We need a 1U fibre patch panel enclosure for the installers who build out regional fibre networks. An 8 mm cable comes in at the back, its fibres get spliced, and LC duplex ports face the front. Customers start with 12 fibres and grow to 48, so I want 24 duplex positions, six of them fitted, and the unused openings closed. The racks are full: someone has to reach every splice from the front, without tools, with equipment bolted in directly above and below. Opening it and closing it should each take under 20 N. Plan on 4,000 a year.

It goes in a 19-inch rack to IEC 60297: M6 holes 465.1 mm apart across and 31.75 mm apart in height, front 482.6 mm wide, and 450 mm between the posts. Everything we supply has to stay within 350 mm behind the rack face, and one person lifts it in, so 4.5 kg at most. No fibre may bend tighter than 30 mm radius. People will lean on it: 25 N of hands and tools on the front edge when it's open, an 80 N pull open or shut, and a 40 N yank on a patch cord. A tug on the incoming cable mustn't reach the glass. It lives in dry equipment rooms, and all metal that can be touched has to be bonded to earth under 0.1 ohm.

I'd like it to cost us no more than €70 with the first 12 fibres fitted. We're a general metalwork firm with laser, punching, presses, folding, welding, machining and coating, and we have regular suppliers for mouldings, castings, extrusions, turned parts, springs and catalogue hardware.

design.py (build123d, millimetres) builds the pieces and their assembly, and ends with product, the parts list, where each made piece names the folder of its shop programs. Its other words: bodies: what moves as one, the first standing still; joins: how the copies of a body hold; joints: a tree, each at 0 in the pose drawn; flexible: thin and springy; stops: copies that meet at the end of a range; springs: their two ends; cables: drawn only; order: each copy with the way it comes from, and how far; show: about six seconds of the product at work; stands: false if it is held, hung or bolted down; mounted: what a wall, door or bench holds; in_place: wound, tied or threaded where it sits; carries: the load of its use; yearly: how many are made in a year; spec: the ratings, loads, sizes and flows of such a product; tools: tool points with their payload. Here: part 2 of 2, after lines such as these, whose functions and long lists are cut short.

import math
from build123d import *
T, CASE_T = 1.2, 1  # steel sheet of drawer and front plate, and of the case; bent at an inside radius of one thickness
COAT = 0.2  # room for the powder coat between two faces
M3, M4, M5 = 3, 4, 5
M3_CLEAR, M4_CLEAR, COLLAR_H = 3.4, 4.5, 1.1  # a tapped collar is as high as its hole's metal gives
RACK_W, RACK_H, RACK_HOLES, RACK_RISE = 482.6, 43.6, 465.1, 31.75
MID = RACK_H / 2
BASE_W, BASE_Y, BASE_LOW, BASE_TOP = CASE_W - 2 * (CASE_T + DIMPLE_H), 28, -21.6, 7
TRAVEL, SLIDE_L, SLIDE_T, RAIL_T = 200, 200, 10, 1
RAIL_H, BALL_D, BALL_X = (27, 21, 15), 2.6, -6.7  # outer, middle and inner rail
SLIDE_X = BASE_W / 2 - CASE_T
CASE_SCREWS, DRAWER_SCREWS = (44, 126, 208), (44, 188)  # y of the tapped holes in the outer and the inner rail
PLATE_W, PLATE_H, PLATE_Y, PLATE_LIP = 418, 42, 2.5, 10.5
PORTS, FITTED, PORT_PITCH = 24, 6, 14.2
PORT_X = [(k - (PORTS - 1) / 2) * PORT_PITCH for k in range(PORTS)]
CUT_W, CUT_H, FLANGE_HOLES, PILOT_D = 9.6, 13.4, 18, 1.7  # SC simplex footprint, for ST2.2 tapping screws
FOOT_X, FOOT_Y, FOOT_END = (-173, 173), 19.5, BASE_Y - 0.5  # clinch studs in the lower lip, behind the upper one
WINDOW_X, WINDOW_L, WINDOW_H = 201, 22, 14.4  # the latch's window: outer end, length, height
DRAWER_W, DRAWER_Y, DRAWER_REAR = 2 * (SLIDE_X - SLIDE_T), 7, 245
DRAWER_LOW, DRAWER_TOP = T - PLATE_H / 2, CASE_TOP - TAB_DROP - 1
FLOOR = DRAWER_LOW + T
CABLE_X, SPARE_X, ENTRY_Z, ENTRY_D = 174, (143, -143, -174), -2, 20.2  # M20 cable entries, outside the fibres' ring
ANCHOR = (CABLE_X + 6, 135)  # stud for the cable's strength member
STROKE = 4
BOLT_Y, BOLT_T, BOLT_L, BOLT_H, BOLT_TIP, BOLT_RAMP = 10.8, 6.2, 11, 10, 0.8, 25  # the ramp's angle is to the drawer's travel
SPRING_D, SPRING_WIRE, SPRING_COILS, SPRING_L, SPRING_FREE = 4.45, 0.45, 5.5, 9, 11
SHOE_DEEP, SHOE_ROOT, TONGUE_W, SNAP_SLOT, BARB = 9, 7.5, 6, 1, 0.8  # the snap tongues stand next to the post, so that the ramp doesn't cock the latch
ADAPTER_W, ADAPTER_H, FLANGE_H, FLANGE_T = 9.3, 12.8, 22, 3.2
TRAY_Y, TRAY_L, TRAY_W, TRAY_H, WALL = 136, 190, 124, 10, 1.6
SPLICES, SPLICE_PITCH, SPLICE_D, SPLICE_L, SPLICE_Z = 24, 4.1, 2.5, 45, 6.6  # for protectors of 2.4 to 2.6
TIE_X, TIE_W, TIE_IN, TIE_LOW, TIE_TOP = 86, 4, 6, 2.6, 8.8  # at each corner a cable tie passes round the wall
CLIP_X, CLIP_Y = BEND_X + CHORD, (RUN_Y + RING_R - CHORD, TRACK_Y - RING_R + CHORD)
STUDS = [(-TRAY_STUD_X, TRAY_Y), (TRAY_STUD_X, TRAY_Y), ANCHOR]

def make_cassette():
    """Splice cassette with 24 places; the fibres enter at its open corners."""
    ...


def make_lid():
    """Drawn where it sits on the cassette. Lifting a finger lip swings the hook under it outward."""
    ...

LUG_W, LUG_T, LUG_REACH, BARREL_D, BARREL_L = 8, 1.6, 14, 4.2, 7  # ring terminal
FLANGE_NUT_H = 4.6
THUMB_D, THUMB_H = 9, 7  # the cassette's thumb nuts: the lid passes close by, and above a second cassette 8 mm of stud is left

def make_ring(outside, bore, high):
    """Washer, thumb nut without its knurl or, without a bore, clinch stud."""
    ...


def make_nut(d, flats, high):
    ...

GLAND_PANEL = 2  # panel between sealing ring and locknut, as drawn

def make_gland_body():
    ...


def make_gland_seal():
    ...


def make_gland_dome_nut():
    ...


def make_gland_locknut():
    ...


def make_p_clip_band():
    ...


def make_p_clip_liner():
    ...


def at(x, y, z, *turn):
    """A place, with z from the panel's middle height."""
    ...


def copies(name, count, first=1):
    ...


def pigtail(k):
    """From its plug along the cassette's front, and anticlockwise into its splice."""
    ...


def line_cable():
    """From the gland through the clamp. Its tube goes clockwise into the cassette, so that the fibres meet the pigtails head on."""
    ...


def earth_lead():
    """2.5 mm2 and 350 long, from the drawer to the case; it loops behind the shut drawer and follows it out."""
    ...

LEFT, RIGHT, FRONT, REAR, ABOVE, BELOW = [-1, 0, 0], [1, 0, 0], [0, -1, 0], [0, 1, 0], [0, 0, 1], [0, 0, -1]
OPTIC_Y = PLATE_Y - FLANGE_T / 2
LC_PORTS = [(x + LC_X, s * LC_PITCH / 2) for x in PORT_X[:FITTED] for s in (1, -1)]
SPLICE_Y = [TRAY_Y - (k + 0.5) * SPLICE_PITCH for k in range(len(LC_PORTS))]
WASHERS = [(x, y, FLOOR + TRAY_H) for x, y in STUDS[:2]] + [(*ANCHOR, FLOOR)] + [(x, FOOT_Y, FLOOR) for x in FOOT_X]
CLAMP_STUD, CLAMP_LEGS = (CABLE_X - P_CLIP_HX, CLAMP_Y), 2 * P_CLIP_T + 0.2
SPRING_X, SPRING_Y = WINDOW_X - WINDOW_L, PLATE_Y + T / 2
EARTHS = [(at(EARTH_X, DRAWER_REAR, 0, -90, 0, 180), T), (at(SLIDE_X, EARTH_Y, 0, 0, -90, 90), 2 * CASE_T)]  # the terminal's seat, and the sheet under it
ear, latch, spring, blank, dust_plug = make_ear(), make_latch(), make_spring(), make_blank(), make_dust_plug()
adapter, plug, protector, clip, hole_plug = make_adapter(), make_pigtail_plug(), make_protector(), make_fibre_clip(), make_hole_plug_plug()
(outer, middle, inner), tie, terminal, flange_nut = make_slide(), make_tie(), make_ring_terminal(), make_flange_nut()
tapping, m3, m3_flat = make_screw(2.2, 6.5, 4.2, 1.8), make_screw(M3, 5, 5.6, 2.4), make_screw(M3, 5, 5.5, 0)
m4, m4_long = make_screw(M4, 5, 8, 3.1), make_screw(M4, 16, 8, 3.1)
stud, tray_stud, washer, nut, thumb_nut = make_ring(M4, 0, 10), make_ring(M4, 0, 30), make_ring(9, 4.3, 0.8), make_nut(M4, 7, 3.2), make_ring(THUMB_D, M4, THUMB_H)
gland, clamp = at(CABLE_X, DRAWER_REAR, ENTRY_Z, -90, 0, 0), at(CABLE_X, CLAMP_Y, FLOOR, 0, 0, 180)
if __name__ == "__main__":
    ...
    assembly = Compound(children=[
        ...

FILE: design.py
        *[at(x, PLATE_Y, 0) * blank for x in PORT_X[FITTED:]],  # Blank
        *[at(x, OPTIC_Y, 0) * adapter for x in PORT_X[:FITTED]],  # LC adapter
        *[at(x, PLATE_Y - FLANGE_T, s * FLANGE_HOLES / 2, 90, 0, 0) * tapping for x in PORT_X[:FITTED] for s in (1, -1)],  # Adapter screw

        *[at(x, OPTIC_Y, z, 90, 0, 0) * dust_plug for x, z in LC_PORTS],  # Dust plug
        *[at(x, OPTIC_Y, z) * plug for x, z in LC_PORTS],  # Pigtail plug
        *[at(x, y, DRAWER_LOW) * tray_stud for x, y in STUDS[:2]],  # Cassette stud
        at(*ANCHOR, DRAWER_LOW) * stud,  # Stud-1
        *[at(x, FOOT_Y, -PLATE_H / 2) * stud for x in FOOT_X],  # Stud
        *[at(x, y, z) * washer for x, y, z in WASHERS],  # Washer
        *[at(x, y, z + 0.8) * thumb_nut for x, y, z in WASHERS[:2]],  # Cassette nut
        *[at(x, y, z + 0.8) * nut for x, y, z in WASHERS[2:]],  # Nut
        *[seat * terminal for seat, _ in EARTHS],  # Earth terminal
        *[seat * Pos(0, 0, LUG_T) * m4_long for seat, _ in EARTHS],  # Earth screw
        *[seat * Rot(180, 0, 0) * Pos(0, 0, sheet) * flange_nut for seat, sheet in EARTHS],  # Serrated nut
        *[seat * Rot(180, 0, 0) * Pos(0, 0, sheet + FLANGE_NUT_H) * nut for seat, sheet in EARTHS],  # Nut
        at(0, TRAY_Y, FLOOR) * make_cassette(),  # Splice cassette-1
        at(0, TRAY_Y, FLOOR) * make_lid(),  # Cassette lid-1
        *[at(s * TIE_X, TRAY_Y, FLOOR) * tie for s in (-1, 1)],  # Cable tie
        *[at(0, y, FLOOR + SPLICE_Z) * protector for y in SPLICE_Y],  # Splice protector
        *[at(s * CLIP_X, y, FLOOR, 0, 0, s * turn) * clip for s in (-1, 1) for y, turn in zip(CLIP_Y, (45, -45))],  # Fibre clip
        at(*CLAMP_STUD, DRAWER_LOW) * make_ring(M5, 0, 10),  # Clamp stud-1
        clamp * make_p_clip_band(),  # Cable clamp band-1
        clamp * make_p_clip_liner(),  # Cable clamp liner-1
        at(*CLAMP_STUD, FLOOR + CLAMP_LEGS) * make_ring(10, 5.3, 1),  # Clamp washer-1
        at(*CLAMP_STUD, FLOOR + CLAMP_LEGS + 1) * make_nut(M5, 8, 4.7),  # Clamp nut-1
        gland * make_gland_body(),  # Gland body-1
        gland * make_gland_seal(),  # Gland seal-1
        gland * make_gland_dome_nut(),  # Gland dome nut-1
        gland * Pos(0, 0, GLAND_PANEL - T) * make_gland_locknut(),  # Gland locknut-1
        *[at(x, DRAWER_REAR, ENTRY_Z, -90, 0, 0) * hole_plug for x in SPARE_X],  # Hole plug
    ])

STEEL = {"material": "steel DC01", "finish": "#1b1b1d paint"}
SLIDE = {"bought": "ball-bearing drawer slide 27 x 200, full extension, 20 kg, holes tapped M4", "material": "zinc steel", "finish": "zinc steel"}
GLAND = {"bought": "cable gland M20 x 1.5, cable 7 to 13 mm, nylon, IP68", "material": "pa6", "finish": "black plastic"}
CLAMP = {"bought": "P-clip 8 mm, band 12 wide, rubber-lined steel, M5"}
BLANKS, ADAPTERS, PLUGS = copies("Blank", PORTS - FITTED), copies("LC adapter", FITTED), copies("Pigtail plug", 2 * FITTED)
DUST, PROTECTORS, FLOOR_STUDS = copies("Dust plug", 2 * FITTED), copies("Splice protector", 2 * FITTED), ["Clamp stud-1", "Stud-1", *copies("Cassette stud", 2)]
LATCHES = (("left latch", 1, -1), ("right latch", 2, 1))
FREE, SHUT = {name: STROKE for name, _, _ in LATCHES}, {name: 0 for name, _, _ in LATCHES}
RAILS = {"left middle rail": 1, "right middle rail": 2}
RAILS_OUT = {name: TRAVEL / 2 for name in RAILS}


def put(names, way, travel):
    return {"put": names, "from": way, "travel": travel}


def stage(name, on, side, after, **more):
    """The middle rails run half the travel in the case, and the drawer the other half on them."""
    return {"name": name, "type": "slide", "on": on, "moves": name, "at": [side * (SLIDE_X + BALL_X), BASE_Y, MID], "axis": FRONT, "range": [0, TRAVEL / 2], "after": after, **more}


def rail_threads(x, way, screws):
    return [{"male": False, "d": M4, "pitch": 0.7, "from": [x, y - BASE_Y, 0], "to": [x + way * (RAIL_T + COLLAR_H), y - BASE_Y, 0]} for y in screws]


def earth_steps(k, head, nut, nut_way):
    """Terminal and screw, the serrated nut, and a second nut for the earth wire of the site."""
    return [put([f"Earth terminal-{k}"], head, 20), put([f"Earth screw-{k}"], head, 25), put([f"Serrated nut-{k}"], nut_way, 15), put([nut], nut_way, 15)]


product = {
    "name": "1U sliding fibre patch panel, 24 positions",
    "yearly": 4000,
    "pieces": {
        "Cover": {"folder": "cover", **STEEL},
        "Base": {"folder": "base", **STEEL},
        "Ear": {"folder": "ear", **STEEL},
        "Drawer": {"folder": "drawer", **STEEL, "material": "steel HC340LA"},
        "Front plate": {"folder": "front_plate", **STEEL},
        "Latch": {"folder": "latch", "material": "acetal (POM)", "finish": "#202022 plastic"},
        "Latch spring": {"folder": "latch_spring", "material": "stainless steel 304", "finish": "stainless steel"},
        "Blank": {"folder": "blank", "material": "ABS", "finish": "#2b2b2d plastic"},
        "Dust plug": {"folder": "dust_plug", "material": "LDPE", "finish": "white plastic"},
        "Splice cassette": {"folder": "cassette", "material": "ABS", "finish": "#e8e8e4 plastic"},
        "Cassette lid": {"folder": "lid", "material": "ABS", "finish": "#e8e8e4 plastic"},
        "Outer rail": {**SLIDE, "grams": 65, "threads": rail_threads(0, -1, CASE_SCREWS)},
        "Middle rail": {**SLIDE, "grams": 55},
        "Inner rail": {**SLIDE, "grams": 33, "threads": rail_threads(-SLIDE_T, 1, DRAWER_SCREWS)},
        "LC adapter": {"bought": "LC duplex adapter, single-mode, SC simplex footprint, zirconia sleeves", "material": "PBT", "finish": "#1478c0 plastic", "grams": 3},
        "Pigtail plug": {"bought": "LC/UPC pigtail, 9/125, 0.9 mm buffer, 2 m", "material": "PBT", "finish": "#1478c0 plastic", "grams": 3},
        "Splice protector": {"bought": "heat-shrink splice protector 2.5 x 45, with steel rod", "material": "LDPE", "finish": "clear", "grams": 0.4},
        "Fibre clip": {"bought": "self-adhesive fibre clip 16 x 16, nylon", "material": "pa66", "finish": "white plastic", "grams": 0.8},
        "Cable tie": {"bought": "cable tie 2.5 x 100, nylon, 80 N", "material": "pa66", "finish": "white plastic", "grams": 0.3, "flexible": True},
        "Gland body": {**GLAND, "grams": 6.5, "threads": [{"male": True, "d": 20, "pitch": 1.5, "from": [0, 0, 1], "to": [0, 0, -8]}]},
        "Gland seal": {**GLAND, "material": "rubber", "finish": "black rubber", "grams": 2.1},
        "Gland dome nut": {**GLAND, "grams": 4.2},
        "Gland locknut": {**GLAND, "grams": 2, "threads": [{"male": False, "d": 20, "pitch": 1.5, "from": [0, 0, -2], "to": [0, 0, -8]}]},
        "Hole plug": {"bought": "hole plug 20 mm, flat head 24, panel 0.8 to 3.2", "material": "pa66", "finish": "black plastic", "grams": 1.3},
        "Cable clamp band": {**CLAMP, "material": "zinc steel", "finish": "zinc steel", "grams": 4.9},
        "Cable clamp liner": {**CLAMP, "material": "rubber", "finish": "black rubber", "grams": 0.9, "flexible": True},
        "Earth terminal": {"bought": "bare ring terminal 2.5 mm2, M4", "material": "copper, tinned", "finish": "tin", "grams": 1.2},
        "Earth screw": {"bought": "ISO7045 M4x16"},
        "Serrated nut": {"bought": "serrated flange nut M4, class 8, zinc plated", "material": "steel, class 8", "finish": "zinc steel", "grams": 1.5,
                         "threads": [{"male": False, "d": M4, "pitch": 0.7, "from": [0, 0, 0], "to": [0, 0, FLANGE_NUT_H]}]},
        "Ear screw": {"bought": "countersunk cross-recessed screw M3 x 5, ISO 7046", "material": "steel", "finish": "zinc steel", "grams": 0.3,
                      "threads": [{"male": True, "d": M3, "pitch": 0.5, "from": [0, 0, -1.65], "to": [0, 0, -5]}]},
        "Plate screw": {"bought": "ISO7045 M3x5", "finish": "blackened steel"},
        "Slide screw": {"bought": "ISO7045 M4x5"},
        "Adapter screw": {"bought": "TAPPING 2.2x6.5"},
        "Clamp stud": {"bought": "STUD M5x10"},
        "Clamp washer": {"bought": "ISO7089 M5"},
        "Clamp nut": {"bought": "ISO4032 M5"},
        "Cassette stud": {"bought": "STUD M4x30"},
        "Cassette nut": {"bought": "knurled thumb nut M4, 9 x 7, zinc-plated steel, turned to order", "material": "steel", "finish": "zinc steel", "grams": 2.8,
                         "threads": [{"male": False, "d": M4, "pitch": 0.7, "from": [0, 0, 0], "to": [0, 0, THUMB_H]}]},  # tightened by hand
        "Stud": {"bought": "STUD M4x10"},
        "Washer": {"bought": "ISO7089 M4"},
        "Nut": {"bought": "ISO4032 M4"},
    },
    "bodies": {
        "case": ["Cover-1", "Base-1", *copies("Ear", 2), *copies("Ear screw", 8), *copies("Outer rail", 2), *copies("Slide screw", 6),
                 "Earth terminal-2", "Earth screw-2", "Serrated nut-2", "Nut-5"],
        "drawer": ["Drawer-1", "Front plate-1", "Splice cassette-1", "Cassette lid-1", "Cable clamp band-1", "Cable clamp liner-1", "Clamp washer-1", "Clamp nut-1",
                   "Gland body-1", "Gland seal-1", "Gland dome nut-1", "Gland locknut-1", "Earth terminal-1", "Earth screw-1", "Serrated nut-1",
                   *BLANKS, *ADAPTERS, *PLUGS, *DUST, *PROTECTORS, *FLOOR_STUDS, *copies("Inner rail", 2), *copies("Slide screw", 4, 7),
                   *copies("Plate screw", 2), *copies("Adapter screw", 2 * FITTED), *copies("Latch spring", 2), *copies("Stud", 2, 2), *copies("Washer", 5),
                   *copies("Nut", 4), *copies("Cassette nut", 2), *copies("Cable tie", 2), *copies("Fibre clip", 4), *copies("Hole plug", 3)],
        **{name: [f"Latch-{k}"] for name, k, _ in LATCHES},
        **{name: [f"Middle rail-{k}"] for name, k in RAILS.items()},
    },
    "joins": [
        ["Cassette lid-1", "Splice cassette-1", "snap"],
        *[[name, "Front plate-1", "snap"] for name in BLANKS],
        *[[name, "Front plate-1", "snap"] for name in copies("Latch", 2)],  # the barbs only keep a latch in its window, where it still slides
        *[[name, ADAPTERS[k // 2], "snap"] for k, name in enumerate(PLUGS)],
        *[[name, ADAPTERS[k // 2], "press"] for k, name in enumerate(DUST)],
        *[[name, "Splice cassette-1", "snap"] for name in PROTECTORS],  # the jaws squeeze them; they come loose, and are shrunk on and laid in at the site
        *[[name, "Splice cassette-1", "tie"] for name in copies("Cable tie", 2)],
        *[[name, "Drawer-1", "press"] for name in FLOOR_STUDS],  # all studs clinch by a flush, ribbed head that isn't drawn
        *[[name, "Front plate-1", "press"] for name in copies("Stud", 2, 2)],
        *[[name, "Drawer-1", "snap"] for name in copies("Hole plug", 3)],
        *[[name, "Drawer-1", "glue"] for name in copies("Fibre clip", 4)],  # by their adhesive pads
    ],
    "joints": [  # both latches hold the drawer, each in its ear; the left one is named
        stage("left middle rail", "case", -1, FREE, holds_by=["Latch-1", "Ear-1"]),
        stage("right middle rail", "case", 1, {**FREE, "left middle rail": TRAVEL / 2}),
        stage("drawer", "left middle rail", -1, {**FREE, **RAILS_OUT}, holds_by=["Latch-1", "Ear-1"]),
        *[{"name": name, "type": "slide", "on": "drawer", "moves": name, "at": [s * WINDOW_X, SPRING_Y, MID], "axis": [-s, 0, 0], "range": [0, STROKE]} for name, _, s in LATCHES],
    ],
    "stops": [
        {"joint": "drawer", "at": 0, "between": ["Inner rail-1", "Middle rail-1"]},
        {"joint": "drawer", "at": TRAVEL / 2, "between": ["Inner rail-1", "Middle rail-1"]},
        *[{"joint": name, "at": end, "between": [f"Middle rail-{k}", f"Outer rail-{k}"]} for name, k in RAILS.items() for end in (0, TRAVEL / 2)],
        *[{"joint": name, "at": end, "between": [f"Latch-{k}", "Front plate-1"]} for name, k, _ in LATCHES for end in (0, STROKE)],
    ],
    "springs": [{"copy": f"Latch spring-{k}", "from": ["drawer", [s * SPRING_X, SPRING_Y, MID]], "to": [name, [s * (SPRING_X + SPRING_L), SPRING_Y, MID]]} for name, k, s in LATCHES],
    # Each fibre also makes two spare turns round the cassette's guides, and the line cable is the site's
    "cables": [*[pigtail(k) for k in range(len(LC_PORTS))], *line_cable(), earth_lead()],

    "order": [
        {"group": "case", "steps": [{"put": ["Base-1"]}, put(["Cover-1"], ABOVE, 50), *earth_steps(2, LEFT, "Nut-5", RIGHT)]},
        {"group": "front", "steps": [
            {"put": ["Front plate-1"]}, put(copies("Stud", 2, 2), BELOW, 15),
            *[{"put": [f"Latch spring-{k}"], "path": [[5 * s, 0, 0], [0, -10, 0]]} for _, k, s in LATCHES],
            *[{"put": [f"Latch-{k}"], "path": [[0, -SHOE_DEEP - COAT, 0], [-s * (BOLT_L + 0.1), 0, 0], [0, -14, 0]]} for _, k, s in LATCHES],
            put(BLANKS, FRONT, 20), put(ADAPTERS, FRONT, 20), put(copies("Adapter screw", 2 * FITTED), FRONT, 20), put(DUST, FRONT, 20)]},
        {"put": ["Drawer-1"]}, put(FLOOR_STUDS, BELOW, 35),
        *[put([f"{name} rail-{k}" for name in ("Outer", "Middle", "Inner")], [s, 0, 0], 20) for _, k, s in LATCHES],
        put(copies("Slide screw", 2, 7), RIGHT, 15), put(copies("Slide screw", 2, 9), LEFT, 15), *earth_steps(1, REAR, "Nut-4", FRONT),
        put(["Splice cassette-1", *copies("Fibre clip", 4)], ABOVE, 45), put(copies("Washer", 3), ABOVE, 45), put([*copies("Cassette nut", 2), "Nut-1"], ABOVE, 45),
        put(["Cable clamp band-1", "Cable clamp liner-1"], ABOVE, 45), put(["Clamp washer-1"], ABOVE, 45), put(["Clamp nut-1"], ABOVE, 45),
        put(["Gland body-1", "Gland seal-1", "Gland dome nut-1"], REAR, 15), put(["Gland locknut-1"], FRONT, 12), put(copies("Hole plug", 3), REAR, 15),
        put(["@front"], FRONT, 30), put(copies("Plate screw", 2), FRONT, 15), put(copies("Washer", 2, 4), ABOVE, 45), put(copies("Nut", 2, 2), ABOVE, 45),
        put(PLUGS, REAR, 15), {"put": copies("Cable tie", 2), "in_place": "tied"}, put(PROTECTORS, ABOVE, 45), put(["Cassette lid-1"], ABOVE, 45),
        put(["@case"], REAR, 280), put(copies("Slide screw", 3), LEFT, 15), put(copies("Slide screw", 3, 4), RIGHT, 15),
        put(["Ear-1"], LEFT, 10), put(copies("Ear screw", 4), LEFT, 10), put(["Ear-2"], RIGHT, 10), put(copies("Ear screw", 4, 5), RIGHT, 10),
    ],
    "show": [{"move": FREE, "seconds": 0.6}, {"move": {**RAILS_OUT, "drawer": TRAVEL / 2}, "seconds": 2}, {"move": SHUT, "seconds": 0.5},
             {"move": FREE, "seconds": 0.5}, {"move": {name: 0 for name in (*RAILS, "drawer")}, "seconds": 2}, {"move": SHUT, "seconds": 0.4}],
    "carries": [{"on": ["Drawer-1"], "newtons": 30}],
    "stands": False,
    "mounted": copies("Ear", 2),
    "spec": {"size": [RACK_W, None, RACK_H], "grams": 3700, "ip": 20,
             "mates": [["Ear-1", "rack 19 1U"], ["LC adapter-1", "LC adapter"]],
             # The two latches open the drawer by hand; taking it off its slides, or the panel out of the rack, needs a screwdriver
             "swap": {"pull": FRONT, "grip": "Latch-1", "release": "left latch", "tools": True},
             "loads": [{"on": "LC adapter-1", "newtons": 45, "way": FRONT}, {"joint": "drawer", "newtons": 100}]},
}
